Small garages and repair shops need a floor-standing parts washer: a lidded tank of degreasing fluid where a mechanic brushes greasy parts under a running stream that can be aimed and left where it points. Stubborn parts soak in fluid that is kept moving; small parts drain above the bath. Dirty fluid runs off into a pail.

The fluid is a mineral degreaser with a flash point above 60 °C, loaded with grit. If a fire starts while the lid is open, the lid must shut by itself. Otherwise it must stay open unaided.

The washer stands in line with 900 mm benches, and nothing may rise above them when it is shut. The shop has 230 V sockets for BS 1363 plugs, and compressed air at up to 8 bar on hoses with G1/4 female couplings, which people tug. Buyers receive it by carrier and finish it with hand tools. It is a middle-priced tool: cost matters, but a leak costs more than a better part.

| Need | Target or limit |
|---|---|
| Yearly volume | 8,000 |
| Fluid | 50 litres full; stream still runs at 40 |
| Floor space shut, side fittings included | 950 x 600 mm at most |
| Height shut | 900 mm at most |
| Empty mass | 30 kg at most |
| Part that lies flat to soak | 400 x 400 mm |
| Load on the draining surface | 200 N |
| Storage under the tank | 250 N |
| Pail under the drain | 250 mm tall |
| Stream | 150 litres an hour or more |
| Force to lift the lid | 30 N at most |
| Lid lets go in a fire | at 80 °C or below |
| Openings from the bath to mains parts | 50 mm or more above the full level |
| Tug on the air hose | 100 N |

## Design

**What fifty litres does to the tank**

I start with the weights. The fluid, taken as water, is 500 N. Draining parts add 200 N, storage 250 N, and the washer itself about 236 N. That makes nearly 1,190 N, and on an uneven floor two diagonal legs may carry it all, 590 N each.

The bath's proportions come next. A 600 x 400 mm tank would save floor, but 50 litres would stand 208 mm deep in it, and a 400 x 400 mm part would have no room to lie flat between its walls. I choose 706 x 470 mm at the floor and 262 mm of height. Fifty litres then stand about 152 mm deep and forty about 122 mm, with room above for a shelf and a basket.

A moulded plastic tank would be light, but it softens in the very fire the lid is meant to smother. A folded steel box has four corner seams to weld and leak-test, 8,000 times a year. I draw the tank in one piece from 0.91 mm DC04 steel, the deep-drawing grade above DC01. The draw asks for 1.5° of draft and generous corners: 45 mm at the floor, about 52 mm at the top. The blank is laser-cut, drawn in two stages, trimmed, and pierced last so that the holes stay round. The rim reaches 23 mm out beyond the floor's edge and turns down 13 mm, which stiffens the edge and gives the hinge a flat to sit on.

A welded stand would ship 600 mm of air under every tank. I use four loose angle legs, 75 x 75 x 1.21 mm, with pressed ribs. Through the shelf's screw holes their section is about 162 mm², so 590 N is only 3.6 MPa, and flats this thin buckle at about 21 MPa even without the ribs, which stiffen them further. Each leg takes four M6 screws into a bracket spot-welded under the floor. The lower shelf ties the legs together with eight more. Its top is 276 mm up and the drain plug ends at 583 mm, which leaves 307 mm for the pail.

The work shelf is 1.21 mm sheet. It lies on ledges on three walls and on one leg of its own, a few millimetres above the full bath. Tabs on the ledges stand in slots, so it cannot slide, but it lifts off them when a large part has to soak. A loose basket stands on it and ends 14 mm below the lid's stiffener.

**Moving the fluid, and keeping it from the mains**

An outside pump needs a suction hole below the fluid, or has to prime itself over the rim. I put a bought, sealed magnetic-drive pump in the bath instead: 230 V, 25 W, 200 litres an hour, no shaft seal. It sits in a drawn housing behind a perforated cover and a foam pad that slides out for rinsing. The top of its intake is 25 mm below the 40 litre level.

The housing and the switch box hang on weld studs that pierce no wall. Between the two, only the pump's cord passes through the wall, in a sealed gland 216 mm above the tank's underside. The switch box sits outside on a foam gasket, and the tank, the housing and the box are earthed. The mains cord ends in a BS 1363 plug with a 3 A fuse.

The stream leaves by a lined gooseneck, which holds any bend; a fixed tap could not follow the work. At 200 litres an hour, 56 cm³/s leave the 5.5 mm nozzle at 2.3 m/s, or 0.28 m of head. About 530 mm of 6 mm tube costs roughly 0.5 m and the lift 0.2 m. The pump should give about 1.5 m, an estimate still to be tested, so there is something left for the fittings and for a fluid thicker than water.

To stir the bath, a second pump or a propeller would put more mains into the fluid. Air is already in the shop. A non-return valve with a G1/4 male end for the shop's hose and a ball valve, both rated at 10 bar, lead to a brass adaptor with a 1.2 mm orifice, which passes about 100 litres of free air a minute at 8 bar. A closed brass tube spreads it through 14 small holes. The tube ends about 220 mm from the right wall, so with the work shelf out, the floor beyond it stays free.

A 100 N tug at the inlet's tip acts about 104 mm from the adaptor's thread relief. That section is 11.2 mm outside and 8 mm inside, with a modulus of 102 mm³, so it sees about 100 MPa in bending. The nut's preload, the thread's notch and the hose coupling's lever come on top, and have to be worked out against the brass's yield. A 2.28 mm doubler spreads the moment into the thin wall.

**A lid that must hold and let go**

A gas strut would hold the lid, but it would go on holding it in a fire. I use a stay of two links, 80 and 171 mm between pins. A torsion spring pushes the knee 5° past centre, so it latches by itself with the lid 54° open.

The lid and its stiffener weigh about 4.1 kg. Open, they push on the stay with about 140 N, because the stay's line passes only 47 mm from the hinge. A soldered fusible link works in tension, while a stay is in compression. So the lid bears on a small rocker at the top of the stay. Its thrust passes 11.5 mm behind the rocker's pivot, and the fusible link pulls 18.1 mm in front: 140 x 11.5 / 18.1 is about 90 N, on a link rated for 200 N. When the solder melts at 72 °C, the rocker swings up to 92° and shortens the stay from 277 to 238 mm, which is the shut length. A hat section of 1.52 mm steel spreads the thrust across the lid.

**Making and assembling it**

At 8,000 a year, press tools suit nearly all the steel: draws for the pans, a V die for the legs, progressive dies for the small brackets. The brass drain plug, air adaptor and spout ends are turned, the pump's elbow is moulded in acetal, and foam is cut with a steel rule. I buy the pump, valves, switch, gooseneck, fusible link, cord, seals and fasteners.

Welding comes first, then a leak test, then paint with the threads and earth points masked. The hinge wire goes in, then the stay. Drain plug and air fittings follow, then the pump unit, its cord, the switch box, the cover and the filter. With a screwdriver and spanners, the buyer bolts on the legs and lower shelf, and the spout, work shelf and basket go in last.

**Against the brief**

- **Volume:** press tools suit it, but welding, painting and assembly times have yet to be worked out. Cost is not costed; that needs quotes before release.
- **Fluid:** met; 50 litres fit below the gland and 40 cover the intake.
- **Floor space:** met at about 840 x 535 mm, or about 575 mm deep with the cord hung behind.
- **Height:** met at 874 mm, over the hinge.
- **Mass:** met at 23.6 kg.
- **Soaking part:** met; about 470 x 430 mm is free with the work shelf out.
- **Draining load:** to be tested. If all 200 N stands over the shelf's leg, the leg's web bends at about 130 MPa, close to the low end of this sheet's yield. The leg must change to 2.28 mm sheet, which would see about 60 MPa.
- **Storage load:** to be tested. The screws see 31 N each, but the thin panel will dish, and needs a rib if it stays dished.
- **Pail:** met, with 307 mm.
- **Stream:** to be tested with real fluid.
- **Lid force:** met by calculation: 40 N of lid, 280 mm from the hinge, takes about 21 N at the front edge, 530 mm out.
- **Fire release:** 72 °C meets the limit, but full closing is missed if the spout is left upright, because it stops the lid. It must be bent down first. The gooseneck must give way to a spout that still stays where it is aimed, but cannot stop the lid in any position.
- **Mains openings:** met; the gland's hole starts about 57 mm above the full level. A bulky part raises the bath and eats into that: 2 litres take nearly all the 7 mm to spare, so the gland must go higher.
- **Hose tug:** to be tested at the thin wall; the adaptor isn't shown to hold until its sum is complete.

Three more weak spots remain. A push of only about 15 N on the open lid's front edge brings the fusible link to its 200 N rating, so nobody should lean on it. The link must be one that carries the hardest likely lean and still melts at 72 °C, with the lid, hinge, stay and tank's rear wall checked for that load and the release timed. No level switch stops the pump if it runs dry, and a thermal cut-out alone could let it pass the fluid's 60 °C flash point first. So I buy one with a built-in dry-run cut-out as well, but it has yet to be tested dry to stay below 60 °C. And the floor is flat, so some sludge has to be wiped to the drain; it must get a fall.

I have yet to put the new spout, link, shelf leg, gland height and sloping floor into the model that follows, and I won't release it until all are in.

design.py (build123d, millimetres) builds the pieces and their assembly, and ends with product, the parts list, where each made piece names the folder of its shop programs. Its other words: bodies: what moves as one, the first standing still; joins: how the copies of a body hold; joints: a tree, each at 0 in the pose drawn; after: joints that move first; holds_by: the pair that keeps a setting, or hand, or load; stops: copies that meet at the end of a range; loops: pins that close a linkage; springs: their two ends; order: each copy with the way it comes from, and how far; show: about six seconds of the product at work; comes_out: pulls right out; along: threaded on before the wire is fixed; carries: the load of its use; yearly: how many are made in a year; spec: the ratings, loads, sizes and flows of such a product; harnesses: wires and cables with their ends, holds and runs, cut to length; fills: oil, gas, sand, potting or vacuum in a vessel, not drawn. Part 1 of 2:

FILE: design.py
"""Floor-standing 50 litre parts washer with pump, flexible spout and air agitation."""
from math import acos, asin, atan2, cos, degrees, hypot, radians, sin, sqrt, tan

from build123d import *


THIN, MID, THICK, HEAVY = 0.91, 1.21, 1.52, 2.28  # stock sheet
G14, G38, G_PITCH, G14_ROOT, G38_ROOT = 13.16, 16.66, 1.337, 11.4, 14.9  # ISO 228 threads G1/4 and G3/8

# Stand
STAND_L, STAND_W, FLOOR_Z = 668, 436, 605
LEG_W, LEG_H, FOOT_W = 75, 604.5, 18
CORNER_GAP = 6  # bend relief where two flanges meet
BOLT_HOLE, TOP_BOLTS, TOP_BOLT_Z, SHELF_BOLT, SHELF_BOLT_Z = 7, (20, 59), 582, 43, 264  # for M6 screws
RIB_L, RIB_W, RIB_H, RIB_Z = 520, 10, 1.5, 305  # a rib under each top screw
BRACKET_W, BRACKET_H = 77, 45
SHELF_L, SHELF_W, SHELF_R = STAND_L - 2 * MID, STAND_W - 2 * MID, 22
SHELF_Z, SHELF_SKIRT, SHELF_BORDER, SHELF_SINK = 276, 23, 13, 3

# Tank: length, width and corner radius at the floor
TANK_L, TANK_W, TANK_R, TANK_H, DRAFT = 706, 470, 45, 262, 1.5
RIM, LIP = 23, 13
RIM_Z, SLOPE = FLOOR_Z + TANK_H, tan(radians(DRAFT))
DRAIN_AT, DRAIN_HOLE = (120, 0), 22
BOSS_D, BOSS_H, SEAT_D, SEAT_H = 30, 14, 22, 1.5
PLUG_AF, PLUG_HEAD, STUD, RELIEF = 24, 8, 12, 2.65

# Work shelf and basket
RAIL_L, RAIL_H, RAIL_LEDGE, RAIL_X = 360, 20, 16, -125
TAB_W, TAB_H, TAB_AT, TAB_SLOT = 20, 7, 19, (26, 7)  # a tab on each rail stands in a slot of the shelf
TRAY_L, TRAY_W, TRAY_R, TRAY_H, TRAY_X, TRAY_Z = 310, 472, 48, 14, -199, 762
TRAY_HOLE, TRAY_PITCH, TRAY_HOLES, GRIP, GRIP_X = 6, 30, (5, 9), (24, 90), 110
PROP_W, PROP_TAB, PROP_H, PROP_AT = 40, 22, TRAY_Z - FLOOR_Z - THIN, (-62, 0)
BASKET_L, BASKET_W, BASKET_R, BASKET_H, BASKET_RIM, BASKET_AT = 190, 120, 25, 64, 9, (-125, -115)
VENT, VENT_PITCH, VENTS, VENT_Z = (6, 32), 20, 7, 32
RUNNER_L, RUNNER_W, RUNNER_H, RUNNER_X = 90, 20, 8, 68

# Lid and piano hinge
LID_L, LID_W, LID_R, LID_H, LID_Y, LID_OPEN = 770, 534, 65, 20, -4, 54
HAT_L, HAT_W, HAT_H, HAT_FLANGE, HAT_Y = 684, 66, 18, 15, -16
KNUCKLE, KNUCKLES, KNUCKLE_PLAY, KNUCKLE_R, CURL = 25, 12, 0.6, 1.75, 285
LEAF_T, LEAF_W, NOTCH, WIRE, WIRE_HEAD = MID, 22, 11, 3, (4.5, 1.2)
HINGE_L = 2 * KNUCKLE * KNUCKLES
WIRE_L = HINGE_L - KNUCKLE_PLAY  # between the pin's heads
HINGE_Y, HINGE_Z = TANK_W / 2 + RIM + KNUCKLE_R + LEAF_T, RIM_Z + THIN + KNUCKLE_R + LEAF_T
LID_BACK = HINGE_Y - NOTCH - LID_Y  # the rear edge, without a skirt

# Stay: a link and a channel, whose knee a spring pushes past centre, and a rocker that the fusible link holds
PIN, PIN_HOLE, PIN_LENGTHS, PIN_END, PLAY = 5, 5.3, (26, 26, 28, 32), 2.9, 0.4  # ISO 2341 clevis pins
LINK_L, LINK_W, LINK_WEB, CHANNEL_W, CHANNEL_WEB, EYE, OVER = 80, 16.6, 12, 20, 14.5, 7.5, 5
ROCKER_W, ROCKER_UP, ROCKER_BACK, STAY_FACE = CHANNEL_W + 2 * (PLAY + MID), 25, 14, CHANNEL_WEB + MID
FUSE_L, FUSE_W, FUSE_T, FUSE_LAP, FUSE_UP, SPACER = 42, 14, 0.8, 20, 17, (4.3, 8, 2)
SPRING_WIRE, SPRING_R, SPRING_TURNS, SPRING_PITCH, SPRING_LEG, PRELOAD = 1.4, 6.5, 8, 1.5, 35, 50
BUSH_D, BUSH_L = 10, 13
CLEVIS_R, LID_CLEVIS_ENDS = 10, (-16, 16)
WALL_CLEVIS_ENDS = -58, 12  # its base is centred on the line of the stay's thrust
LID_CLEVIS_GAP, LID_CLEVIS_H = ROCKER_W + 2 * PLAY, 14
WALL_CLEVIS_GAP, WALL_CLEVIS_H, WALL_CLEVIS_UP = LINK_W + 2 * PLAY, 18, 238

# Pump unit, about the middle of the housing's back: x to the front, y up, z into the bath
UNIT_Y, UNIT_UP = 114, 139
HOUSING_W, HOUSING_H, HOUSING_R, HOUSING_D, HOUSING_FLANGE, TOP_FLANGE = 164, 205, 20, 86, 14, 7  # below the rim
COVER_W, COVER_H = HOUSING_W + 2 * HOUSING_FLANGE, HOUSING_H + HOUSING_FLANGE + TOP_FLANGE
COVER_R, COVER_Y = HOUSING_R + HOUSING_FLANGE, (TOP_FLANGE - HOUSING_FLANGE) / 2
COVER_SCREWS, SCREW_HOLE = [(-90, 40), (90, 40), (0, -110.5)], 4.8
FILTER_Y, FILTER_W, FILTER_R, FILTER_H, FILTER_FLANGE, PAD_W, PAD_T = -46, 82, 8, 9.5, 9, 81, 10
SIEVE_HOLE, SIEVE_PITCH, SIEVE_HOLES = 8, 13, 5
GUIDE_W, GUIDE_L, GUIDE_H, GUIDE_AT = 30, 9, 2.5, 47.5
PUMP_AT, PUMP_SCREWS = (-20, -45), 84
SEAT_L, SEAT_W, SEAT_RISE, SEAT_FLANGE = 100, 24, 10, 12
ELBOW_AT, ELBOW_H, ELBOW_D = (99, -40, 61), 26, 20
ELBOW_FLANGE, ELBOW_THREAD, ELBOW_HOLE, BARB_L, BARB_D = (22, 3), 11, 13.5, 18, 11
PEG_D, PEG_HOLE, PEG_L, PEG_AT = 5, 5.3, 2, 15  # keeps the elbow from turning
HOSE_D, HOSE_BORE, HOSE_L, HOSE_X, CLAMP_W = 15, 10, 60, 10, 6
HOUSING_STUDS, STUD_D, STUD_BASE, STUD_L = (124, 146), 9, 3.5, 8  # flanged M4 weld studs pierce no wall
BOX_Y, BOX_L, BOX_W, BOX_R, BOX_D, BOX_FLANGE, WEEP = 63, 104, 60, 12, 50, (148, 88, 26), 5
BOX_STUDS, ROCKER_CUT, ROCKER_Z, GASKET_T, BOOT_LIP = (130, 42), (22, 30), 26, 5, 0.6
CORD, CORD_AT, GLAND_HOLE, GLAND_ROOM, GLAND_SEAL = 6, (-24, 77), 12.3, 24, 1
BOX_EARTH, TANK_EARTH = (-4, -10), (22, 48)
WELD_NUT_H, TOOTHED_T, RING_T = 3.5, 0.5, 0.8

# Spout
NECK_D, NECK_CORE, NECK_PITCH = 11, 9.2, 2.5
NECK_BORE, SOCKET, SOCKET_D = 6, 10, 11.1
NECK_FOOT, NECK_RISE, NECK_R, NECK_ARC, NECK_RUN = 51, 163, 100, 160, 38
NECK_BEND, NECK_TOWARD = 72, 40  # bent down toward the front left before the lid shuts
NOZZLE_D, NOZZLE_L, NOZZLE_TIP, NOZZLE_TAPER, NOZZLE_BORE = 13, 22, 8, 9, 5.5
HEX_AF, BASE_HEX, BASE_SLEEVE, BASE_STUD = 19, 6, 14, 14

# Air unit, along the normal of the end wall
AIR_Y, AIR_UP, AIR_HOLE = -150, 47, 13.5
SEAL_T = 1.3  # 1.5 mm fibre washers, drawn as their threads squeeze them
COLLAR, WALL_COLLAR = 1.2, 2.5  # they centre the washers, and the adaptor in the wall
ADAPTOR_HEX, VALVE_L, PORT, INLET_HEX, AIR_BORE = 12, 48, 12.5, 25, 7
ORIFICE, ORIFICE_L = 1.2, 3  # passes about 100 litres of free air a minute at 8 bar
TUBE_D, TUBE_WALL, TUBE_L, TUBE_THREAD, TUBE_FLAT = 8, 1.5, 220, 10, 12
JET, JETS = 1.5, range(35, 186, 25)
DOUBLER, DOUBLER_HOLE = (76, 54, 8), 14
REST_ALONG, REST_W, REST_FOOT, REST_H, REST_SLOT = 172, 50, 20, 68, (14, 9)

# Sections of the sheet pieces: the points of one face, the thickness to their left, the inside radii
TANK = [(-TANK_R, 0), (0, 0), (SLOPE * (TANK_H - THIN), TANK_H - THIN), (RIM - THIN, TANK_H - THIN),
        (RIM - THIN, TANK_H - LIP)], THIN, (17, 4, 2)
LID = [(-LID_R, 0), (0, 0), (0, LID_H)], THIN, (4,)
SHELF = [(-SHELF_R, SHELF_SINK), (-SHELF_BORDER - 2 * SHELF_SINK, SHELF_SINK), (-SHELF_BORDER, 0), (0, 0),
         (0, SHELF_SKIRT)], THIN, (3, 3, 3)
TRAY = [(-TRAY_R, 0), (0, 0), (0, TRAY_H)], MID, (4,)


def tub(corner, depth, flange, radii):
    return [(-corner, 0), (0, 0), (0, depth - THIN), (flange, depth - THIN)], THIN, radii


def trough(width, height, t):
    return [(-width / 2, height), (-width / 2, 0), (width / 2, 0), (width / 2, height)], t, (t, t)


def hat(width, height, flange, t):
    x, y = width / 2, height - t
    return [(-x - flange, y), (-x, y), (-x, 0), (x, 0), (x, y), (x + flange, y)], t, (t,) * 4


BASKET = tub(BASKET_R, BASKET_H, BASKET_RIM, (6, 4))
HOUSING = tub(HOUSING_R, HOUSING_D, HOUSING_FLANGE + 1, (5, 2.5))
SWITCH_BOX = tub(BOX_R, BOX_D, (BOX_FLANGE[0] - BOX_L) / 2 + 1, (4, 2))
FILTER_COVER = tub(FILTER_R, FILTER_H, FILTER_FLANGE, (2, 2))
STIFFENER, PUMP_SEAT = hat(HAT_W, HAT_H, HAT_FLANGE, THICK), hat(SEAT_W, SEAT_RISE, SEAT_FLANGE, THIN)
RAIL = [(-RAIL_LEDGE, 0), (0, 0), (-SLOPE * RAIL_H, RAIL_H)], MID, (MID,)
RAIL_TAB = [(MID / 2 - TAB_AT, -TAB_H), (MID / 2 - TAB_AT, 0), *RAIL[0][1:]], MID, (MID, MID)
PROP, RUNNER = trough(PROP_H, PROP_TAB, THICK), trough(RUNNER_W, RUNNER_H, THIN)
REST = [(0, REST_H), (0, 0), (REST_FOOT, 0)], THICK, (THICK,)
LEG = [(0, LEG_W), (0, 0), (LEG_W, 0)], MID, (MID,)
LINK = trough(LINK_W, LINK_WEB + EYE, MID)
CHANNEL = trough(CHANNEL_W, STAY_FACE + EYE, MID)
STAY_ROCKER = trough(ROCKER_W, STAY_FACE + ROCKER_BACK + EYE, MID)


def clevis_section(gap, height):
    return trough(gap + 2 * THICK, height + CLEVIS_R, THICK)


# Frames of the sloping walls and the open lid
END_WALL = Location((TANK_L / 2, 0, FLOOR_Z), (0, DRAFT, 0))
REAR_WALL = Location((0, TANK_W / 2, FLOOR_Z), (-DRAFT, 0, 0))
WALL = END_WALL * Plane((-THIN, UNIT_Y, UNIT_UP), x_dir=(0, -1, 0), z_dir=(-1, 0, 0)).location
UNIT = WALL * Pos(0, 0, STUD_BASE)
AIR = END_WALL * Plane((0, AIR_Y, AIR_UP), x_dir=(0, 1, 0), z_dir=(1, 0, 0)).location
OPEN = Location((0, HINGE_Y, HINGE_Z), (-LID_OPEN, 0, 0)) * Pos(0, -HINGE_Y, -HINGE_Z)
WALL_CLEVIS = REAR_WALL * Location((0, -THIN, WALL_CLEVIS_UP), (90, 0, 0))
FLIP = Rot(0, 180, 0)


def point(frame, *xyz):
    return (frame * Pos(*xyz)).position


def lean(way):
    """Degrees from upright toward the front."""
    return degrees(atan2(-way.Y, way.Z))


def bent(a, b, span):
    """Degrees by which two arms stand out of line when their ends are span apart."""
    return degrees(acos((span ** 2 - a ** 2 - b ** 2) / (2 * a * b)))


RAIL_OUT = SLOPE * (TRAY_Z - FLOOR_Z) - THIN
RAILS = [Location((RAIL_X, -TANK_W / 2 - RAIL_OUT), 180), Location((RAIL_X, TANK_W / 2 + RAIL_OUT)),
         Location((-TANK_L / 2 - RAIL_OUT, 0), 90)]
TAB_SLOTS = [Pos(-TRAY_X, 0) * rail * Pos(0, -TAB_AT) for rail in RAILS]
REST_AT = point(AIR, 0, 0, -REST_ALONG)
REST_UP = REST_AT.Z - FLOOR_Z - THIN + 2  # the tube lies low in its slot
STAY_FOOT = point(WALL_CLEVIS, 0, 0, WALL_CLEVIS_H)
HEAD_SHUT = Vector(0, HAT_Y, RIM_Z - HAT_H - LID_CLEVIS_H)
STAY_HEAD = point(OPEN, *HEAD_SHUT)
SPAN, SPAN_SHUT = STAY_HEAD - STAY_FOOT, HEAD_SHUT - STAY_FOOT
ARM = sqrt(SPAN.length ** 2 - (LINK_L * sin(radians(OVER))) ** 2) - LINK_L * cos(radians(OVER))  # knee to lid pin
CHANNEL_L = sqrt(ARM ** 2 - ROCKER_BACK ** 2) - ROCKER_UP
KNEE_BEND = OVER + degrees(asin(ROCKER_BACK / ARM))
HEEL = (CHANNEL_WEB * cos(radians(KNEE_BEND)) - LINK_WEB) / sin(radians(KNEE_BEND))  # the web below the knee is the stop
FOOT = Location(STAY_FOOT, (lean(SPAN) - degrees(asin(ARM * sin(radians(OVER)) / SPAN.length)), 0, 0))
KNEE = FOOT * Location((0, 0, LINK_L), (KNEE_BEND, 0, 0))
PIVOT = KNEE * Pos(0, 0, CHANNEL_L)
STRUT, CRANK = PIVOT.position - STAY_FOOT, STAY_HEAD - PIVOT.position
KNEE_FOLD = OVER + bent(LINK_L, ARM, SPAN_SHUT.length)  # either of these two angles shuts the lid
TRIP = bent(STRUT.length, CRANK.length, SPAN_SHUT.length) - STRUT.get_angle(CRANK)


def faces_of(points, t, radii):
    """Both faces of a sheet section, as corners (u, v, radius)."""
    ways = [(Vector(b) - Vector(a)).normalized() for a, b in zip(points, points[1:])]
    near, far = [], []
    for p, a, b, r in zip(points, ways[:1] + ways, ways + ways[-1:], (0, *radii, 0)):
        across = Vector(0, 0, 1).cross(a + b) * t / (1 + a.dot(b))
        turn = a.cross(b).Z
        near.append((*p, r + t * (turn > 0)))
        far.append((p[0] + across.X, p[1] + across.Y, r + t * (turn < 0)))
    return near, far


def outline(corners):
    with BuildSketch() as sketch:
        with BuildLine():
            FilletPolyline([c[:2] for c in corners], radius=[c[2] for c in corners], close=True)
        make_face()
    return sketch.sketch


def profile(section):
    near, far = faces_of(*section)
    return outline(near + far[::-1])


def pan(length, width, corner, wall):
    """A drawn shape: the wall's profile runs round a rounded rectangle and closes on a flat floor."""
    x, y = length / 2 - corner, width / 2 - corner
    pivot = Axis((x, y, 0), (0, 0, 1))
    side = (Plane.XZ * wall).face().moved(Pos(length / 2, y))
    floor = side.edges().sort_by(Axis.X)[0].bounding_box()
    with BuildPart() as part:
        extrude(side, y, dir=(0, -1, 0))
        revolve(side, pivot, 90)
        extrude(side.rotate(pivot, 90), x, dir=(-1, 0, 0))
        with Locations((0, 0, floor.min.Z)):
            Box(x, y, floor.size.Z, align=Align.MIN)
        mirror(about=Plane.XZ)
        mirror(about=Plane.YZ)
    return part.part


def strip(section, length):
    """A bent section along x, its u on y and its v on z."""
    with BuildPart() as part:
        with BuildSketch(Plane.YZ):
            add(profile(section))
        extrude(amount=length / 2, both=True)
    return part.part


def turned(points, af=0):
    """A turned piece from its (radius, z) points; with af, from hexagon bar."""
    with BuildPart() as part:
        with BuildSketch(Plane.XZ):
            Polygon(*points, align=None)
        revolve(axis=Axis.Z)
        if af:
            with BuildSketch():
                RegularPolygon(af / 2, 6, major_radius=False)
            extrude(amount=100, both=True, mode=Mode.INTERSECT)
    return part.part


def stud(d, root, shoulder, length, collar=0):
    """A pipe thread from its shoulder to its tip, with collar, relief and chamfer; it points down if length < 0."""
    s = 1 if length > 0 else -1
    neck = shoulder + s * collar
    return [*[(d / 2, shoulder), (d / 2, neck)] * bool(collar), (root / 2 - 0.1, neck), (root / 2 - 0.1, neck + s * RELIEF),
            (d / 2, neck + s * RELIEF), (d / 2, shoulder + length - s), (d / 2 - 1, shoulder + length)]


def hexagon(af, height):
    """A hexagon from z = 0, its corners chamfered at 30 degrees."""
    return [(af / 2 - 0.2, 0), (af / 2 + 2.4, 1.5), (af / 2 + 2.4, height - 1.5), (af / 2 - 0.2, height)]


def ring(bore, outside, height):
    return turned([(bore / 2, 0), (outside / 2, 0), (outside / 2, height), (bore / 2, height)])


# ---- Tank and stand

def make_tank():
    with BuildPart() as tank:
        add(pan(TANK_L, TANK_W, TANK_R, profile(TANK)))
        with BuildSketch():
            with Locations(DRAIN_AT):
                Circle(DRAIN_HOLE / 2)
        with BuildSketch(Plane(Pos(0, 0, -FLOOR_Z) * AIR)):
            Circle(AIR_HOLE / 2)
        with BuildSketch(Plane(Pos(0, 0, -FLOOR_Z) * WALL * Pos(*CORD_AT))):
            Circle(GLAND_HOLE / 2)
        extrude(amount=3, both=True, mode=Mode.SUBTRACT)
    return tank.part


def leg_ribs(y):
    """Pressed outward from the face at y; their flanks are flat enough to leave the V die."""
    with BuildPart() as ribs:
        with BuildSketch(Plane.XZ.offset(-y)):
            with Locations(*[(x, RIB_Z) for x in TOP_BOLTS]):
                SlotOverall(RIB_L, RIB_W, rotation=90)
        extrude(amount=RIB_H, taper=65)
    return ribs.part


def make_leg():
    """An angle that opens toward y."""
    bend = 2 * MID
    foot = [(0, 2 * bend), (0, 0), (FOOT_W, 0)], MID, (MID,)
    diagonal = Plane((0, 0, 0), z_dir=(1, -1, 0))
    with BuildPart() as side:
        with BuildSketch(Plane.YZ):
            add(profile(foot))
        extrude(amount=LEG_W)
        split(bisect_by=diagonal.offset(CORNER_GAP / 2))
        with BuildSketch(Plane.XY.offset(2 * bend)):
            add(profile(LEG))
        extrude(amount=LEG_H - 2 * bend)
        split(bisect_by=diagonal)
        with BuildSketch(Plane.XZ):
            with Locations(*[(x, TOP_BOLT_Z) for x in TOP_BOLTS], (SHELF_BOLT, SHELF_BOLT_Z)):
                Circle(BOLT_HOLE / 2)
        extrude(amount=-MID, mode=Mode.SUBTRACT)
        add(leg_ribs(0))
        add(leg_ribs(MID), mode=Mode.SUBTRACT)
    with BuildPart() as leg:
        add(side.part, rotation=(0, 0, 45))
        mirror(about=Plane.YZ)
    return leg.part


def make_leg_bracket():
    """Hangs under the tank floor, z = 0, inside the leg."""
    flange = [(CORNER_GAP, 0), (MID, 0), (MID, -BRACKET_H)], THICK, (THICK,)
    with BuildPart() as bracket:
        with BuildSketch(Plane.YZ.offset(CORNER_GAP)):
            add(profile(flange))
        extrude(amount=BRACKET_W - CORNER_GAP)
        with BuildSketch(Plane.XZ):
            with Locations(*[(x, TOP_BOLT_Z - FLOOR_Z) for x in TOP_BOLTS]):
                Circle(BOLT_HOLE / 2)
        extrude(amount=-CORNER_GAP, mode=Mode.SUBTRACT)
        mirror(about=Plane((0, 0, 0), z_dir=(1, -1, 0)))
        with Locations((CORNER_GAP, CORNER_GAP, -THICK)):
            Box(BRACKET_W - CORNER_GAP, BRACKET_W - CORNER_GAP, THICK, align=Align.MIN)
    return bracket.part


def make_lower_shelf():
    with BuildPart() as shelf:
        add(pan(SHELF_L, SHELF_W, SHELF_R, profile(SHELF)))
        for plane, span in ((Plane.XZ, STAND_L), (Plane.YZ, STAND_W)):
            with BuildSketch(plane):
                with Locations((0, SHELF_Z - SHELF_BOLT_Z)), GridLocations(span - 2 * SHELF_BOLT, 0, 2, 1):
                    Circle(BOLT_HOLE / 2)
        extrude(amount=STAND_L, both=True, mode=Mode.SUBTRACT)
    return shelf.part


def make_drain_boss():
    """G3/8 port with a seat for the O-ring; its pilot stands in the floor."""
    return turned([(SEAT_D / 2, 0), (BOSS_D / 2 - 0.5, 0), (BOSS_D / 2, 0.5), (BOSS_D / 2, BOSS_H),
                   (DRAIN_HOLE / 2 - 0.2, BOSS_H), (DRAIN_HOLE / 2 - 0.2, BOSS_H + THIN), (G38 / 2, BOSS_H + THIN),
                   (G38 / 2, SEAT_H), (SEAT_D / 2, SEAT_H)])


def make_drain_plug():
    return turned([(0, 0), *hexagon(PLUG_AF, PLUG_HEAD), *stud(G38, G38_ROOT, PLUG_HEAD, STUD),
                   (0, PLUG_HEAD + STUD)], PLUG_AF)


# ---- Work shelf and basket

def make_shelf_rail():
    with BuildPart() as rail:
        add([strip(RAIL, RAIL_L), strip(RAIL_TAB, TAB_W)])
    return rail.part


def make_work_shelf():
    with BuildPart() as tray:
        add(pan(TRAY_L, TRAY_W, TRAY_R, profile(TRAY)))
        with BuildSketch():
            with GridLocations(TRAY_PITCH, TRAY_PITCH, *TRAY_HOLES):
                Circle(TRAY_HOLE / 2)
            with Locations((-GRIP_X, 0)):
                SlotOverall(GRIP[1], GRIP[0], rotation=90)
            with Locations(*TAB_SLOTS):
                RectangleRounded(*TAB_SLOT, 1)
        extrude(amount=MID, mode=Mode.SUBTRACT)
    return tray.part


def make_shelf_leg():
    return strip(PROP, PROP_W)


def make_basket():
    with BuildPart() as basket:
        add(pan(BASKET_L, BASKET_W, BASKET_R, profile(BASKET)))
        with BuildSketch(Plane.XZ):
            with Locations((0, VENT_Z)), GridLocations(VENT_PITCH, 0, VENTS, 1):
                SlotOverall(VENT[1], VENT[0], rotation=90)
        extrude(amount=BASKET_W, both=True, mode=Mode.SUBTRACT)
        with BuildSketch():
            with GridLocations(VENT_PITCH, VENT_PITCH, SIEVE_HOLES, SIEVE_HOLES):
                Circle(TRAY_HOLE / 2)
        extrude(amount=THIN, mode=Mode.SUBTRACT)
    return basket.part


def make_basket_foot():
    return strip(RUNNER, RUNNER_L)


# ---- Lid, hinge and stay

def make_lid():
    """Open side up. The skirt runs out round the rear corners, so that it swings clear of the rim."""
    with BuildPart() as lid:
        add(pan(LID_L, LID_W, LID_R, profile(LID)))
        with BuildSketch(Plane.YZ):
            Polygon((LID_W / 2 - LID_R, LID_H), (LID_BACK, LID_H / 3), (LID_BACK, 0), (LID_W, 0), (LID_W, LID_H),
                    align=None)
        extrude(amount=LID_L, both=True, mode=Mode.SUBTRACT)
    return lid.part


def make_stiffener():
    return strip(STIFFENER, HAT_L)


def knuckle_starts():
    return [(2 * k + 1) * KNUCKLE - HINGE_L / 2 + KNUCKLE_PLAY / 2 for k in range(KNUCKLES)]


def make_hinge_leaf():
    """The hinge axis is x; the leaf lies under it, toward -y."""
    outside = KNUCKLE_R + LEAF_T
    with BuildPart() as leaf:
        with BuildSketch(Plane.YZ):
            with Locations((0, -outside)):
                Rectangle(NOTCH, LEAF_T, align=(Align.MAX, Align.MIN))
            with BuildLine():
                curl = [CenterArc((0, 0), r, -90, CURL) for r in (KNUCKLE_R, outside)]
                for end in (0, 1):
                    Line(curl[0] @ end, curl[1] @ end)
            make_face()
        finger = extrude(amount=KNUCKLE - KNUCKLE_PLAY, mode=Mode.PRIVATE)
        with Locations(*[(x, 0, 0) for x in knuckle_starts()]):
            add(finger)
        with Locations((0, -LEAF_W, -outside)):
            Box(HINGE_L - KNUCKLE_PLAY, LEAF_W - NOTCH, LEAF_T, align=(Align.CENTER, Align.MIN, Align.MIN))
    return leaf.part


def make_hinge_pin():
    """Headed at one end, and peened at the other once it is in."""
    r, end, (d, h) = WIRE / 2, WIRE_L / 2, WIRE_HEAD
    half = [(r, end), (d / 2, end), (d / 2, end + h), (0, end + h)]
    return turned([(x, -z) for x, z in half[::-1]] + half)


def clevis(gap, height, start, end):
    """A U bracket on z = 0, with its pin along y."""
    with BuildPart() as bracket:
        with Locations(((start + end) / 2, 0, 0)):
            add(strip(clevis_section(gap, height), end - start))
        fillet(bracket.edges().filter_by(Axis.Y).group_by(Axis.Z)[-1], CLEVIS_R)
        with Locations(Plane.XZ), Locations((0, height)):
            Cylinder(PIN_HOLE / 2, 2 * gap, mode=Mode.SUBTRACT)
    return bracket.part


def make_lid_bracket():
    return clevis(LID_CLEVIS_GAP, LID_CLEVIS_H, *LID_CLEVIS_ENDS)


def make_wall_bracket():
    return clevis(WALL_CLEVIS_GAP, WALL_CLEVIS_H, *WALL_CLEVIS_ENDS)


def stay_arm(section, web, start, end, holes):
    """A channel along x; its pins cross it along y, and its web lies under them."""
    with BuildPart() as arm:
        with Locations(((start + end) / 2, 0, -web)):
            add(strip(section, end - start))
        fillet(arm.edges().filter_by(Axis.Y).group_by(Axis.Z)[-1], EYE - 1)
        with Locations(Plane.XZ), Locations(*holes):
            Cylinder(PIN_HOLE / 2, 2 * CHANNEL_W, mode=Mode.SUBTRACT)
    return arm.part


def make_stay_link():
    return stay_arm(LINK, LINK_WEB, -EYE, LINK_L + EYE, [(0, 0), (LINK_L, 0)])


def make_stay_channel():
    with BuildPart() as channel:
        add(stay_arm(CHANNEL, STAY_FACE, -HEEL, CHANNEL_L + EYE, [(0, 0), (CHANNEL_L, 0)]))
        with Locations((CHANNEL_L + FUSE_UP - FUSE_L, 0, 0)):
            Hole(SCREW_HOLE / 2)
    return channel.part


ROCKER_END, ROCKER_TOP = ROCKER_UP + EYE, ROCKER_BACK + EYE
ROCKER_SIDE = [(EYE, -EYE, 1), (-EYE, -EYE, EYE - 1), (-EYE, EYE / 2, EYE - 1), (ROCKER_UP - 3, ROCKER_TOP, EYE - 1),
               (ROCKER_END, ROCKER_TOP, EYE - 1)]


def make_stay_rocker():
    """The lid bears on it behind its pivot, and so pulls on the fusible link in front. When the link parts, it swings
    over and the lid falls shut. Its web butts on the channel's end when the lid is lifted."""
    with BuildPart() as rocker:
        with Locations((EYE, 0, -STAY_FACE)):
            add(strip(STAY_ROCKER, 4 * ROCKER_END))
        with BuildSketch(Plane.XZ):
            add(outline([(ROCKER_END, -STAY_FACE, 0), (EYE, -STAY_FACE, 0), *ROCKER_SIDE][::-1]))
            with Locations((0, 0), (ROCKER_UP, ROCKER_BACK)):
                Circle(PIN_HOLE / 2, mode=Mode.SUBTRACT)
        extrude(amount=ROCKER_W, both=True, mode=Mode.INTERSECT)
        with Locations((FUSE_UP, 0, 0)):
            Hole(SCREW_HOLE / 2)
    return rocker.part


def leg_slant(web):
    """Degrees at which a leg of the knee spring runs from the coil to a web."""
    return degrees(asin((web - SPRING_WIRE / 2) / hypot(SPRING_R, SPRING_LEG)) - atan2(SPRING_R, SPRING_LEG))


SPRING_WIND = 360 * SPRING_TURNS - leg_slant(LINK_WEB - MID) - KNEE_BEND - leg_slant(CHANNEL_WEB)
SPRING_H = SPRING_PITCH * SPRING_WIND / 360
SPRING_ENDS = [Pos(SPRING_R, -SPRING_LEG, 0), Rot(0, 0, SPRING_WIND) * Pos(SPRING_R, SPRING_LEG, SPRING_H)]


def make_knee_spring():
    """Wound up by PRELOAD, its legs press on both webs, so that the knee locks against the stay's own weight."""
    with BuildPart() as spring:
        with Locations((0, 0, -SPRING_WIRE / 2)):
            add(ring(2 * SPRING_R - SPRING_WIRE, 2 * SPRING_R + SPRING_WIRE, SPRING_H + SPRING_WIRE))  # the coils
        for end, turn in zip(SPRING_ENDS, (-90, 90)):
            with Locations(end * Rot(turn, 0, 0)):
                Cylinder(SPRING_WIRE / 2 - 0.01, SPRING_LEG, align=(Align.CENTER, Align.CENTER, Align.MIN))
    return spring.part


# ---- Pump unit

def make_pump_housing():
    with BuildPart() as housing:
        add(pan(HOUSING_W, HOUSING_H, HOUSING_R, profile(HOUSING)))
        with BuildSketch():
            with Locations((0, COVER_Y)):
                RectangleRounded(COVER_W, COVER_H, COVER_R)
        extrude(amount=HOUSING_D, mode=Mode.INTERSECT)
        with BuildSketch():
            with GridLocations(*HOUSING_STUDS, 2, 2):
                Circle(SCREW_HOLE / 2)
            with Locations(CORD_AT):
                Circle(GLAND_ROOM / 2)
        with BuildSketch(Plane.XY.offset(HOUSING_D)):
            with Locations(*COVER_SCREWS):
                Circle(SCREW_HOLE / 2)
        with BuildSketch(Plane.YZ.offset(HOUSING_W / 2)):
            with Locations(ELBOW_AT[1:]):
                Circle(ELBOW_HOLE / 2)
                with Locations((0, -PEG_AT)):
                    Circle(PEG_HOLE / 2)
        extrude(amount=THIN, both=True, mode=Mode.SUBTRACT)
    return housing.part


def make_gasket():
    """Closed-cell nitrile foam under the switch box; the studs' flanges in its holes set the squeeze."""
    with BuildPart() as gasket:
        with BuildSketch():
            RectangleRounded(*BOX_FLANGE)
            RectangleRounded(BOX_L, BOX_W, BOX_R, mode=Mode.SUBTRACT)
            with GridLocations(*BOX_STUDS, 2, 2):
                Circle(STUD_D / 2, mode=Mode.SUBTRACT)
        extrude(amount=GASKET_T)
    return gasket.part


def make_pump_seat():
    with BuildPart() as seat:
        add(strip(PUMP_SEAT, SEAT_L))
        with GridLocations(PUMP_SCREWS, 0, 2, 1):
            Hole(SCREW_HOLE / 2)
    return seat.part


def guide_places():
    """Three lanced tabs hold the filter cover at its sides and foot: (x, y, angle)."""
    return [(-GUIDE_AT - PLAY, FILTER_Y, -90), (0, FILTER_Y - GUIDE_AT, 0), (GUIDE_AT + PLAY, FILTER_Y, 90)]


def make_housing_cover():
    root = -GUIDE_L / 2 + THIN / 2 * tan(radians(22.5))
    tab = [(-GUIDE_L, 0), (root, 0), (root + GUIDE_H, GUIDE_H), (GUIDE_L / 2 - 1, GUIDE_H)], THIN, (0.2, 0.2)
    guides = [Location((x, y, 0), angle) for x, y, angle in guide_places()]
    with BuildPart() as cover:
        with BuildSketch():
            with Locations((0, COVER_Y)):
                RectangleRounded(COVER_W, COVER_H, COVER_R)
            with Locations(*COVER_SCREWS):
                Circle(SCREW_HOLE / 2, mode=Mode.SUBTRACT)
            with Locations((0, FILTER_Y)), GridLocations(SIEVE_PITCH, SIEVE_PITCH, SIEVE_HOLES, SIEVE_HOLES):
                Circle(SIEVE_HOLE / 2, mode=Mode.SUBTRACT)
            with Locations(*guides):
                Rectangle(GUIDE_W, GUIDE_L, mode=Mode.SUBTRACT)
        extrude(amount=THIN)
        with Locations(*guides):
            add(strip(tab, GUIDE_W))
    return cover.part


def make_filter_cover():
    with BuildPart() as cover:
        add(pan(FILTER_W, FILTER_W, FILTER_R, profile(FILTER_COVER)))
        with GridLocations(SIEVE_PITCH, SIEVE_PITCH, SIEVE_HOLES, SIEVE_HOLES):
            Hole(SIEVE_HOLE / 2)
    return cover.part


def make_filter_pad():
    """Open-cell foam, a little larger than the inside of its cover."""
    with BuildPart() as pad:
        with BuildSketch():
            RectangleRounded(PAD_W, PAD_W, FILTER_R)
        extrude(amount=PAD_T)
    return pad.part


def barb(root):
    """A barb for 10 mm hose, from z = root; a G1/4 nut passes over it."""
    r = BARB_D / 2
    return [(r - 0.4, root), (r - 0.4, root + BARB_L - 6), (r, root + BARB_L - 6), (r - 0.8, root + BARB_L)]


ELBOW_WALL = ELBOW_AT[0] - HOUSING_W / 2
ELBOW_SHANK = ELBOW_WALL + ELBOW_THREAD


def elbow_port():
    floor = ELBOW_H - BASE_STUD
    return turned([(0, -6.5), (3, -6.5), (G14_ROOT / 2 - 0.2, -3), (G14_ROOT / 2, floor), (G14 / 2, floor),
                   (G14 / 2, ELBOW_H), (0, ELBOW_H)])


def elbow_bore():
    end = ELBOW_SHANK + BARB_L
    return turned([(0, 0), (2.9, 0), (3.35, end), (0, end)]).rotate(Axis.Y, -90)


def make_elbow():
    """G1/4 port upward for the spout; a G1/4 shank through the housing ends in the hose barb."""
    (flange, thick), r = ELBOW_FLANGE, G14 / 2
    with BuildPart() as elbow:
        add(turned([(0, 0), (ELBOW_D / 2, 0), (ELBOW_D / 2 - 0.75, ELBOW_H), (0, ELBOW_H)]))
        Sphere(ELBOW_D / 2, arc_size2=0, align=(Align.CENTER, Align.CENTER, Align.MAX))
        add(turned([(0, 0), (r, 0), (r, ELBOW_WALL - thick), (flange / 2, ELBOW_WALL - thick + 0.2), (flange / 2, ELBOW_WALL),
                    (r, ELBOW_WALL), (r, ELBOW_SHANK), *barb(ELBOW_SHANK), (0, ELBOW_SHANK + BARB_L)]), rotation=(0, -90, 0))
        fillet([e for e in elbow.edges() if -ELBOW_WALL + thick - 0.1 < e.center().X < -5 and e.bounding_box().size.Y < 14], 1)
        with BuildSketch(Plane.YZ.offset(-ELBOW_WALL)):
            SlotCenterPoint((PEG_AT - 2, 0), (PEG_AT, 0), PEG_D + 3)
        extrude(amount=thick - 0.5)
        with BuildSketch(Plane.YZ.offset(-ELBOW_WALL)):
            with Locations((PEG_AT, 0)):
                Circle(PEG_D / 2)
        extrude(amount=-PEG_L)
        add([elbow_port(), elbow_bore()], mode=Mode.SUBTRACT)
    return elbow.part


def make_hose():
    return ring(HOSE_BORE, HOSE_D, HOSE_L)


def socket(mouth, bore, way=1):
    """The seat of the gooseneck's end, from its mouth to the drilled bore."""
    floor = mouth - way * SOCKET
    return [(SOCKET_D / 2, mouth), (SOCKET_D / 2, floor), (bore / 2, floor)]


def make_spout_base():
    top = BASE_HEX + BASE_SLEEVE
    return turned([(NECK_BORE / 2, -BASE_STUD), *stud(G14, G14_ROOT, 0, -BASE_STUD, COLLAR)[::-1], *hexagon(HEX_AF, BASE_HEX),
                   (NOZZLE_D / 2, BASE_HEX), (NOZZLE_D / 2, top), *socket(top, NECK_BORE)], HEX_AF)


def make_nozzle():
    return turned([(NOZZLE_D / 2 - 0.3, 0), (NOZZLE_D / 2, 0.3), (NOZZLE_D / 2, NOZZLE_L - NOZZLE_TAPER),
                   (NOZZLE_TIP / 2, NOZZLE_L), (NOZZLE_BORE / 2, NOZZLE_L), *socket(0, NOZZLE_BORE, -1)[::-1]])


def make_switch_box():
    with BuildPart() as box:
        add(pan(BOX_L, BOX_W, BOX_R, profile(SWITCH_BOX)))
        with BuildSketch():
            RectangleRounded(*BOX_FLANGE)
        extrude(amount=BOX_D, mode=Mode.INTERSECT)
        with BuildSketch(Plane.XY.offset(BOX_D)):
            with GridLocations(*BOX_STUDS, 2, 2):
                Circle(SCREW_HOLE / 2)
        with BuildSketch(Plane.XZ.offset(BOX_W / 2)):  # drain hole in the underside
            with Locations((0, BOX_D - 2 * WEEP)):
                Circle(WEEP / 2)
        with BuildSketch(Plane.YZ.offset(BOX_L / 2)):  # standard 22 x 30 rocker cut-out
            with Locations((0, ROCKER_Z)):
                Rectangle(ROCKER_CUT[1], ROCKER_CUT[0])
        with BuildSketch(Plane.YZ.offset(-BOX_L / 2)):
            with Locations((0, ROCKER_Z)):
                Circle(GLAND_HOLE / 2)
        extrude(amount=THIN, both=True, mode=Mode.SUBTRACT)
    return box.part


# ---- Air unit

def make_air_adaptor():
    """G1/4 at both ends; the inner end is tapped M8 x 1 for the air tube, and the outer ends in the orifice."""
    end, bore = ADAPTOR_HEX + STUD, TUBE_THREAD - STUD
    return turned([(TUBE_D / 2, -STUD), *stud(G14, G14_ROOT, 0, -STUD, WALL_COLLAR)[::-1], *hexagon(HEX_AF, ADAPTOR_HEX),
                   *stud(G14, G14_ROOT, ADAPTOR_HEX, STUD, COLLAR), (ORIFICE / 2, end), (ORIFICE / 2, end - ORIFICE_L),
                   (AIR_BORE / 2, end - ORIFICE_L), (AIR_BORE / 2, bore + 2), (TUBE_D / 2, bore + 2)], HEX_AF)


def make_air_tube():
    """Threaded M8 x 1 at z = 0; the far end is pressed shut. The jets cross, so it bubbles alike however it tightens."""
    round_l, flat_w = TUBE_L - TUBE_FLAT - 1.2 * TUBE_D, 1.57 * (TUBE_D - TUBE_WALL) + TUBE_WALL
    with BuildPart() as tube:
        with BuildSketch(Plane.XY.offset(round_l)):
            Circle(TUBE_D / 2)
        with BuildSketch(Plane.XY.offset(TUBE_L - TUBE_FLAT)) as flat:
            SlotOverall(flat_w, 2 * TUBE_WALL)
        loft()
        extrude(flat.sketch, TUBE_FLAT)
        add(ring(TUBE_D - 2 * TUBE_WALL, TUBE_D, round_l))
        with Locations(*[Location((0, 0, z), 90 * k) for k, z in enumerate(JETS)]):
            Cylinder(JET / 2, 2 * TUBE_D, rotation=(90, 0, 0), mode=Mode.SUBTRACT)
    return tube.part


def make_doubler():
    """Stiffens the wall against a pull on the air line."""
    with BuildPart() as plate:
        with BuildSketch():
            RectangleRounded(*DOUBLER)
            Circle(DOUBLER_HOLE / 2, mode=Mode.SUBTRACT)
        extrude(amount=HEAVY)
    return plate.part


def make_tube_rest():
    """Takes the weight of a part that is laid on the air tube."""
    with BuildPart() as rest:
        add(strip(REST, REST_W))
        fillet(rest.edges().filter_by(Axis.Y).group_by(Axis.Z)[-1], CLEVIS_R)
        with BuildSketch(Plane.XZ):
            with Locations((0, REST_UP)):
                SlotOverall(*REST_SLOT, rotation=90)
        extrude(amount=-THICK, mode=Mode.SUBTRACT)
    return rest.part


# ---- Bought parts

def pan_screw(d, length, head, height, tip):
    with BuildPart() as screw:
        add(turned([(0, -length), (tip[0] / 2, -length), (d / 2, tip[1] - length), (d / 2, 0), (head / 2, 0),
                    (head / 2, height), (0, height)]))
        fillet(screw.edges().sort_by(Axis.Z)[-1], 0.55 * height)
        with BuildSketch(Plane.XY.offset(height)):
            Rectangle(0.5 * head, 0.18 * d)
            Rectangle(0.18 * d, 0.5 * head)
        extrude(amount=-0.55 * height, mode=Mode.SUBTRACT)
    return screw.part


def nut(d, af, height):
    c = 0.05 * af
    return turned([(d / 2, 0), (af / 2, 0), (0.59 * af, c), (0.59 * af, height - c), (af / 2, height), (d / 2, height)], af)


def make_weld_nut():
    with BuildPart() as square:
        Box(7, 7, WELD_NUT_H, align=(Align.CENTER, Align.CENTER, Align.MIN))
        Hole(2)
    return square.part


def make_weld_stud():
    top = STUD_BASE + STUD_L
    return turned([(0, 0), (STUD_D / 2, 0), (STUD_D / 2, STUD_BASE), (2, STUD_BASE), (2, top - 0.5), (1.5, top), (0, top)])


def make_toothed_washer():
    with BuildPart() as washer:
        add(ring(4.3, 8, TOOTHED_T))
        with PolarLocations(4, 10):
            Box(2, 0.6, 2, mode=Mode.SUBTRACT)
    return washer.part


def make_spring_washer():
    with BuildPart() as washer:
        add(ring(6.1, 11.8, 1.6))
        Box(12, 0.8, 4, align=(Align.MIN, Align.CENTER, Align.CENTER), mode=Mode.SUBTRACT)
    return washer.part


def clevis_pin(length):
    r = PIN / 2
    with BuildPart() as pin:
        add(turned([(0, -length), (r - 0.6, -length), (r, 1 - length), (r, 0), (4, 0), (4, 1), (3, 2), (0, 2)]))
        with Locations((0, 0, PIN_END - length)):
            Cylinder(0.6, 2 * PIN, rotation=(90, 0, 0), mode=Mode.SUBTRACT)
    return pin.part


def make_r_clip():
    with BuildPart() as clip:
        with BuildLine() as wire:
            FilletPolyline((0, 6), (0, -12), (5, -12), (5, -7), (1.4, -3.3), (3.65, 0), (1.4, 3.3), (3.5, 6),
                           radius=[2.4, 2.4, 2.4, 1, 3, 1])
        with BuildSketch(Plane.XZ.offset(-6)):
            Circle(0.5)
        sweep(path=wire.line)
    return clip.part


def make_fusible_leaf():
    """One of the link's two brass leaves, about their soldered lap, which is z = 0; both eyes lie in that plane."""
    lap, eye, t = FUSE_LAP / 2, FUSE_L / 2, FUSE_T
    with BuildPart() as leaf:
        add(strip(([(-lap, 0), (lap + 1, 0), (lap + 4, -t / 2), (eye + FUSE_W / 2, -t / 2)], t, (2, 2)), FUSE_W))
        fillet(leaf.edges().filter_by(Axis.Z).group_by(Axis.Y)[-1], FUSE_W / 2 - 1)
        with Locations((0, eye)):
            Hole(SCREW_HOLE / 2)
    return leaf.part


def wound(path, start, end):
    """A length of lined gooseneck, its turns showing between start and end; the rest is crimped in a socket."""
    turns = int((end - start) / NECK_PITCH)
    with BuildPart() as neck:
        with BuildSketch():
            Circle(NECK_CORE / 2)
            Circle(NECK_BORE / 2, mode=Mode.SUBTRACT)
        sweep(path=path)
        with Locations(*[path ^ ((start + (k + 0.5) * NECK_PITCH) / path.length) for k in range(turns)]):
            Torus(NECK_D / 2 - 1, 1)
        with Locations(path ^ (0 if start else end / path.length)):
            add(ring(NECK_BORE, NECK_D, SOCKET))
    return neck.part


def make_gooseneck_foot():
    return wound(Edge.make_line((0, 0, 0), (0, 0, NECK_FOOT)), SOCKET, NECK_FOOT)


def make_gooseneck():
    with BuildLine(Plane.XZ) as path:
        Line((0, 0), (0, NECK_RISE))
        arc = CenterArc((-NECK_R, NECK_RISE), NECK_R, 0, NECK_ARC)
        PolarLine(arc @ 1, NECK_RUN, NECK_ARC + 90)
    return wound(path.wire(), 0, path.wire().length - SOCKET)


OUTLET = ELBOW_AT[1] - PUMP_AT[1], ELBOW_AT[2] - SEAT_RISE - THIN
PUMP_LUG, PUMP_LEAD = 3, (0, 35, 32)


def make_pump():
    """Sealed magnetic-drive pump on its mounting face: intake along z, outlet along x."""
    eye, root = (0, -6), HOSE_X - 1 - PUMP_AT[0]
    with BuildPart() as pump:
        with BuildSketch():
            SlotCenterToCenter(PUMP_SCREWS, 14, rotation=90)
            with GridLocations(0, PUMP_SCREWS, 1, 2):
                Circle(SCREW_HOLE / 2, mode=Mode.SUBTRACT)
        extrude(amount=PUMP_LUG)
        with BuildSketch():
            RectangleRounded(50, 2 * PUMP_LEAD[1], 6)
        extrude(amount=42)
        with Locations(eye):
            add(turned([(0, 42), (23, 42), (23, 58), (21, 60), (10, 60), (10, 68), (0, 68)]))
        with Locations(Location((0, *OUTLET), (0, 90, 0))):
            add(turned([(0, 0), (7, 0), (7, root), *barb(root), (0, root + BARB_L)]))
            Cylinder(3.25, root + BARB_L, align=(Align.CENTER, Align.CENTER, Align.MIN), mode=Mode.SUBTRACT)
        with Locations(eye):
            add(turned([(0, 45), (16, 45), (16, 56), (7, 56), (7, 68), (0, 68)]), mode=Mode.SUBTRACT)
    return pump.part


def make_hose_clamp():
    with BuildPart() as clamp:
        with BuildSketch():
            Circle(HOSE_D / 2 + 0.3)
            with Locations((0, HOSE_D / 2 + 1.5)):
                RectangleRounded(6, 4, 1)
            Circle(HOSE_D / 2 - 0.3, mode=Mode.SUBTRACT)
        extrude(amount=CLAMP_W / 2, both=True)
    return clamp.part


def make_air_inlet():
    """Non-return valve, G1/4 into the ball valve and G1/4 male for the air line's coupling; its inside is undrawn."""
    r, end = G14 / 2, INLET_HEX + STUD
    return turned([(AIR_BORE / 2, -STUD), (r - 1, -STUD), (r, 1 - STUD), (r, 0), *hexagon(HEX_AF, INLET_HEX), (r, INLET_HEX),
                   (r, end - 1), (r - 1, end), (AIR_BORE / 2, end)], HEX_AF)


def make_valve_body():
    """Ball valve about its ball, with a G1/4 port at each end of z; its stem stands on y."""
    end = VALVE_L / 2
    with BuildPart() as body:
        with BuildSketch():
            RegularPolygon(9, 6, major_radius=False)
        extrude(amount=end, both=True)
        Cylinder(10.5, 18)
        with Locations(Plane.ZX):
            Cylinder(6, 15, align=(Align.CENTER, Align.CENTER, Align.MIN))
            Cylinder(3.05, 15, align=(Align.CENTER, Align.CENTER, Align.MIN), mode=Mode.SUBTRACT)
        Sphere(7.05, mode=Mode.SUBTRACT)
        Cylinder(AIR_BORE / 2, VALVE_L, mode=Mode.SUBTRACT)
        with Locations((0, 0, end - PORT / 2), (0, 0, PORT / 2 - end)):
            Cylinder(G14 / 2, PORT, mode=Mode.SUBTRACT)
    return body.part


def make_valve_lever():
    with BuildPart() as lever:
        Sphere(7)
        with Locations(Plane.ZX):
            Cylinder(3, 18, align=(Align.CENTER, Align.CENTER, Align.MIN))
        with BuildSketch(Plane.ZX.offset(17.5)):
            with Locations((10, 0)):
                SlotCenterToCenter(20, 10)
        extrude(amount=3)
        Cylinder(AIR_BORE / 2, 14, mode=Mode.SUBTRACT)
    return lever.part


BEZEL, TABS, TAB_END, ROCK = (25, 32, 2.5), [(x, y) for y in (-6, 6) for x in (-5.5, 5.5)], 27, 8


def make_switch_body():
    """Two-pole rocker switch with 6.3 mm tabs; the back of its bezel is z = 0."""
    (w, h), grip = ROCKER_CUT, THIN + BOOT_LIP
    with BuildPart() as body:
        Box(*BEZEL, align=(Align.CENTER, Align.CENTER, Align.MIN))
        Box(w - 0.2, h - 0.2, TAB_END - 9, align=(Align.CENTER, Align.CENTER, Align.MAX))
        with BuildSketch(Plane.YZ):
            Polygon((-h / 2 - 0.7, -grip), (-h / 2 + 0.1, -8), (h / 2 - 0.1, -8), (h / 2 + 0.7, -grip), align=None)
        extrude(amount=4, both=True)
        with Locations(*TABS):
            Box(6.3, 0.8, TAB_END, align=(Align.CENTER, Align.CENTER, Align.MAX))
        Box(19, 26, 10, mode=Mode.SUBTRACT)
        Cylinder(1.05, w, rotation=(0, 90, 0), mode=Mode.SUBTRACT)
    return body.part


def make_switch_rocker():
    with BuildPart() as rocker:
        with BuildSketch(Plane.YZ):
            Polygon((-12, -3.35), (12, -3.35), (12, 6), (0, 4.5), (-12, 6), align=None)
        extrude(amount=9.3, both=True)
        Cylinder(1, ROCKER_CUT[0] - 1, rotation=(0, 90, 0))
    return rocker.part


def make_switch_boot():
    """Its lip wraps behind the bezel, where the switch traps it against the box."""
    with BuildPart() as boot:
        with BuildSketch(Plane.XY.offset(-BOOT_LIP)):
            RectangleRounded(BEZEL[0] + 2.4, BEZEL[1] + 2.4, 2)
        extrude(amount=10 + BOOT_LIP)
        fillet(boot.edges().group_by(Axis.Z)[-1], 1.5)
        Box(BEZEL[0] - 0.5, BEZEL[1] - 0.5, 9, align=(Align.CENTER, Align.CENTER, Align.MIN), mode=Mode.SUBTRACT)
        Box(ROCKER_CUT[0] + 1, ROCKER_CUT[1] - 0.2, 2, mode=Mode.SUBTRACT)
    return boot.part


def make_gland():
    with BuildPart() as gland:
        add(nut(CORD, 15, 3.5))
        add(turned([(CORD / 2, -8), (6, -8), (6, 5.5), (8.4, 5.5), (8.4, 16), (7.9, 18), (6, 22), (CORD / 2, 22)]))
    return gland.part


def make_mains_plug():
    """Three-pin fused plug, on its back; the cord leaves toward -y."""
    with BuildPart() as plug:
        with BuildSketch():
            add(outline([(-25, -22, 8), (25, -22, 8), (25, 4, 10), (12, 26, 8), (-12, 26, 8), (-25, 4, 10)]))
        extrude(amount=20)
        fillet(plug.edges().group_by(Axis.Z)[0], 3)
        with Locations((0, -26, 10)):
            Cylinder(5, 16, rotation=(90, 0, 0))
        with Locations((0, 12, 20)):
            Box(4, 8, 22.7, align=(Align.CENTER, Align.CENTER, Align.MIN))
        with Locations((-11.1, -10.2, 20), (11.1, -10.2, 20)):
            Box(6.35, 4, 17.7, align=(Align.CENTER, Align.CENTER, Align.MIN))
    return plug.part


# ---- Places

CORNERS = [Location((x * STAND_L / 2, y * STAND_W / 2, 0), angle)
           for x, y, angle in ((-1, -1, 0), (1, -1, 90), (1, 1, 180), (-1, 1, 270))]
BOLT_SPOTS = [(u, TOP_BOLT_Z, THICK) for u in TOP_BOLTS] + [(SHELF_BOLT, SHELF_BOLT_Z, THIN)]
BOLTS = [(corner * face, MID + t) for corner in CORNERS for u, z, t in BOLT_SPOTS
         for face in (Location((u, 0, z), (90, 0, 0)), Location((0, u, z), (0, -90, 0)))]
DRAIN = Pos(*DRAIN_AT, FLOOR_Z - BOSS_H)
BASKET_PLACE = Location((*BASKET_AT, TRAY_Z + MID + RUNNER_H), 90)
HINGE = Pos(0, HINGE_Y, HINGE_Z)
ALONG = Plane((0, 0, 0), x_dir=(0, 0, 1), z_dir=(0, 1, 0)).location  # lays a stay arm along z, its web in front
CROSS = Rot(0, 90, 0)

PINS = [FOOT * Pos(WALL_CLEVIS_GAP / 2 + THICK, 0, 0) * CROSS, KNEE * Pos(CHANNEL_W / 2, 0, 0) * CROSS,
        PIVOT * Pos(ROCKER_W / 2, 0, 0) * CROSS, PIVOT * Pos(LID_CLEVIS_GAP / 2 + THICK, ROCKER_BACK, ROCKER_UP) * CROSS]
CLIPS = [pin * Location((0, 0, PIN_END - length), 180) for pin, length in zip(PINS, PIN_LENGTHS)]
SPRING = KNEE * CROSS * Location((0, 0, -SPRING_H / 2), leg_slant(CHANNEL_WEB) - 90)
FUSE_BOLTS = [PIVOT * ALONG * Pos(x, 0, -STAY_FACE) * FLIP for x in (FUSE_UP - FUSE_L, FUSE_UP)]
FUSE = FUSE_BOLTS[1] * Location((FUSE_L / 2, 0, SPACER[2] + FUSE_T / 2), 90)
PUMP = UNIT * Pos(*PUMP_AT, THIN + SEAT_RISE)
LINE = UNIT * Pos(0, *ELBOW_AT[1:]) * CROSS  # the hose's axis
ELBOW = UNIT * Location(ELBOW_AT, (-90, 0, 0))
SPOUT = ELBOW * Location((0, 0, ELBOW_H + SEAL_T), 90)
NECK = SPOUT * Pos(0, 0, BASE_HEX + BASE_SLEEVE - SOCKET + NECK_FOOT)
NOZZLE = NECK * Location((-NECK_R, 0, NECK_RISE), (0, -NECK_ARC, 0)) * Pos(NECK_R, 0, NECK_RUN - SOCKET)
COVER = UNIT * Pos(0, 0, HOUSING_D)
BOX = WALL * Pos(0, BOX_Y, -THIN - STUD_BASE - BOX_D)
STUDS = [*[WALL * spot for spot in GridLocations(*HOUSING_STUDS, 2, 2)],
         *[WALL * Pos(0, BOX_Y, -THIN) * spot * FLIP for spot in GridLocations(*BOX_STUDS, 2, 2)]]
NUTS = [*[place * Pos(0, 0, STUD_BASE + THIN) for place in STUDS], *[place * Pos(0, 0, -MID) * FLIP for place in FUSE_BOLTS]]
SWITCH = BOX * Pos(BOX_L / 2 + BOOT_LIP, 0, ROCKER_Z) * CROSS
GLANDS = [BOX * Location((-BOX_L / 2, 0, ROCKER_Z), (0, -90, 0)), WALL * Pos(*CORD_AT, GLAND_SEAL)]
EARTHS = [BOX * Pos(*BOX_EARTH, THIN), WALL * Pos(*TANK_EARTH, -THIN) * FLIP]
PUMP_BOLTS = [PUMP * spot for spot in GridLocations(0, PUMP_SCREWS, 1, 2)]
COVER_BOLTS = [COVER * Pos(x, y, THIN) for x, y in COVER_SCREWS]
ADAPTOR = AIR * Pos(0, 0, SEAL_T)
VALVE = ADAPTOR * Pos(0, 0, ADAPTOR_HEX + SEAL_T + VALVE_L / 2)
INLET = VALVE * Pos(0, 0, VALVE_L / 2 + SEAL_T)
TUBE = ADAPTOR * Pos(0, 0, TUBE_THREAD - STUD) * FLIP
PLUG = Location((372, 365, 0), -25)

if __name__ == "__main__":
    leg, leg_bracket, rail, basket_foot = make_leg(), make_leg_bracket(), make_shelf_rail(), make_basket_foot()
    leaf, short_pin, clip, clamp = make_hinge_leaf(), clevis_pin(PIN_LENGTHS[0]), make_r_clip(), make_hose_clamp()
    bolt, washer, bolt_nut = pan_screw(6, 12, 12, 4.6, (4.8, 0.6)), make_spring_washer(), nut(6, 10, 5.2)
    screw, short_screw = pan_screw(4, 10, 8, 3.1, (3.1, 0.5)), pan_screw(4, 8, 8, 3.1, (3.1, 0.5))
    back_nut, small_nut, seal = nut(G14, 19, 6), nut(4, 7, 3.2), ring(AIR_HOLE, 18, SEAL_T)
    weld_nut, toothed, weld_stud, spacer = make_weld_nut(), make_toothed_washer(), make_weld_stud(), ring(*SPACER)
    fuse_leaf, gland, lock_nut = make_fusible_leaf(), make_gland(), nut(12, 18, 6)
    assembly = Compound(children=[
        Pos(0, 0, FLOOR_Z) * make_tank(),  # Tank-1
        *[place * Pos(0, 0, FLOOR_Z) * leg_bracket for place in CORNERS],  # Leg bracket
        *[place * Rot(0, 0, -45) * leg for place in CORNERS],  # Leg
        Pos(0, 0, SHELF_Z) * FLIP * make_lower_shelf(),  # Lower shelf-1
        *[place * bolt for place, grip in BOLTS],  # Stand screw
        *[place * Pos(0, 0, -grip) * FLIP * washer for place, grip in BOLTS],  # Spring washer
        *[place * Pos(0, 0, -grip - 1.6) * FLIP * bolt_nut for place, grip in BOLTS],  # Stand nut
        DRAIN * make_drain_boss(),  # Drain boss-1
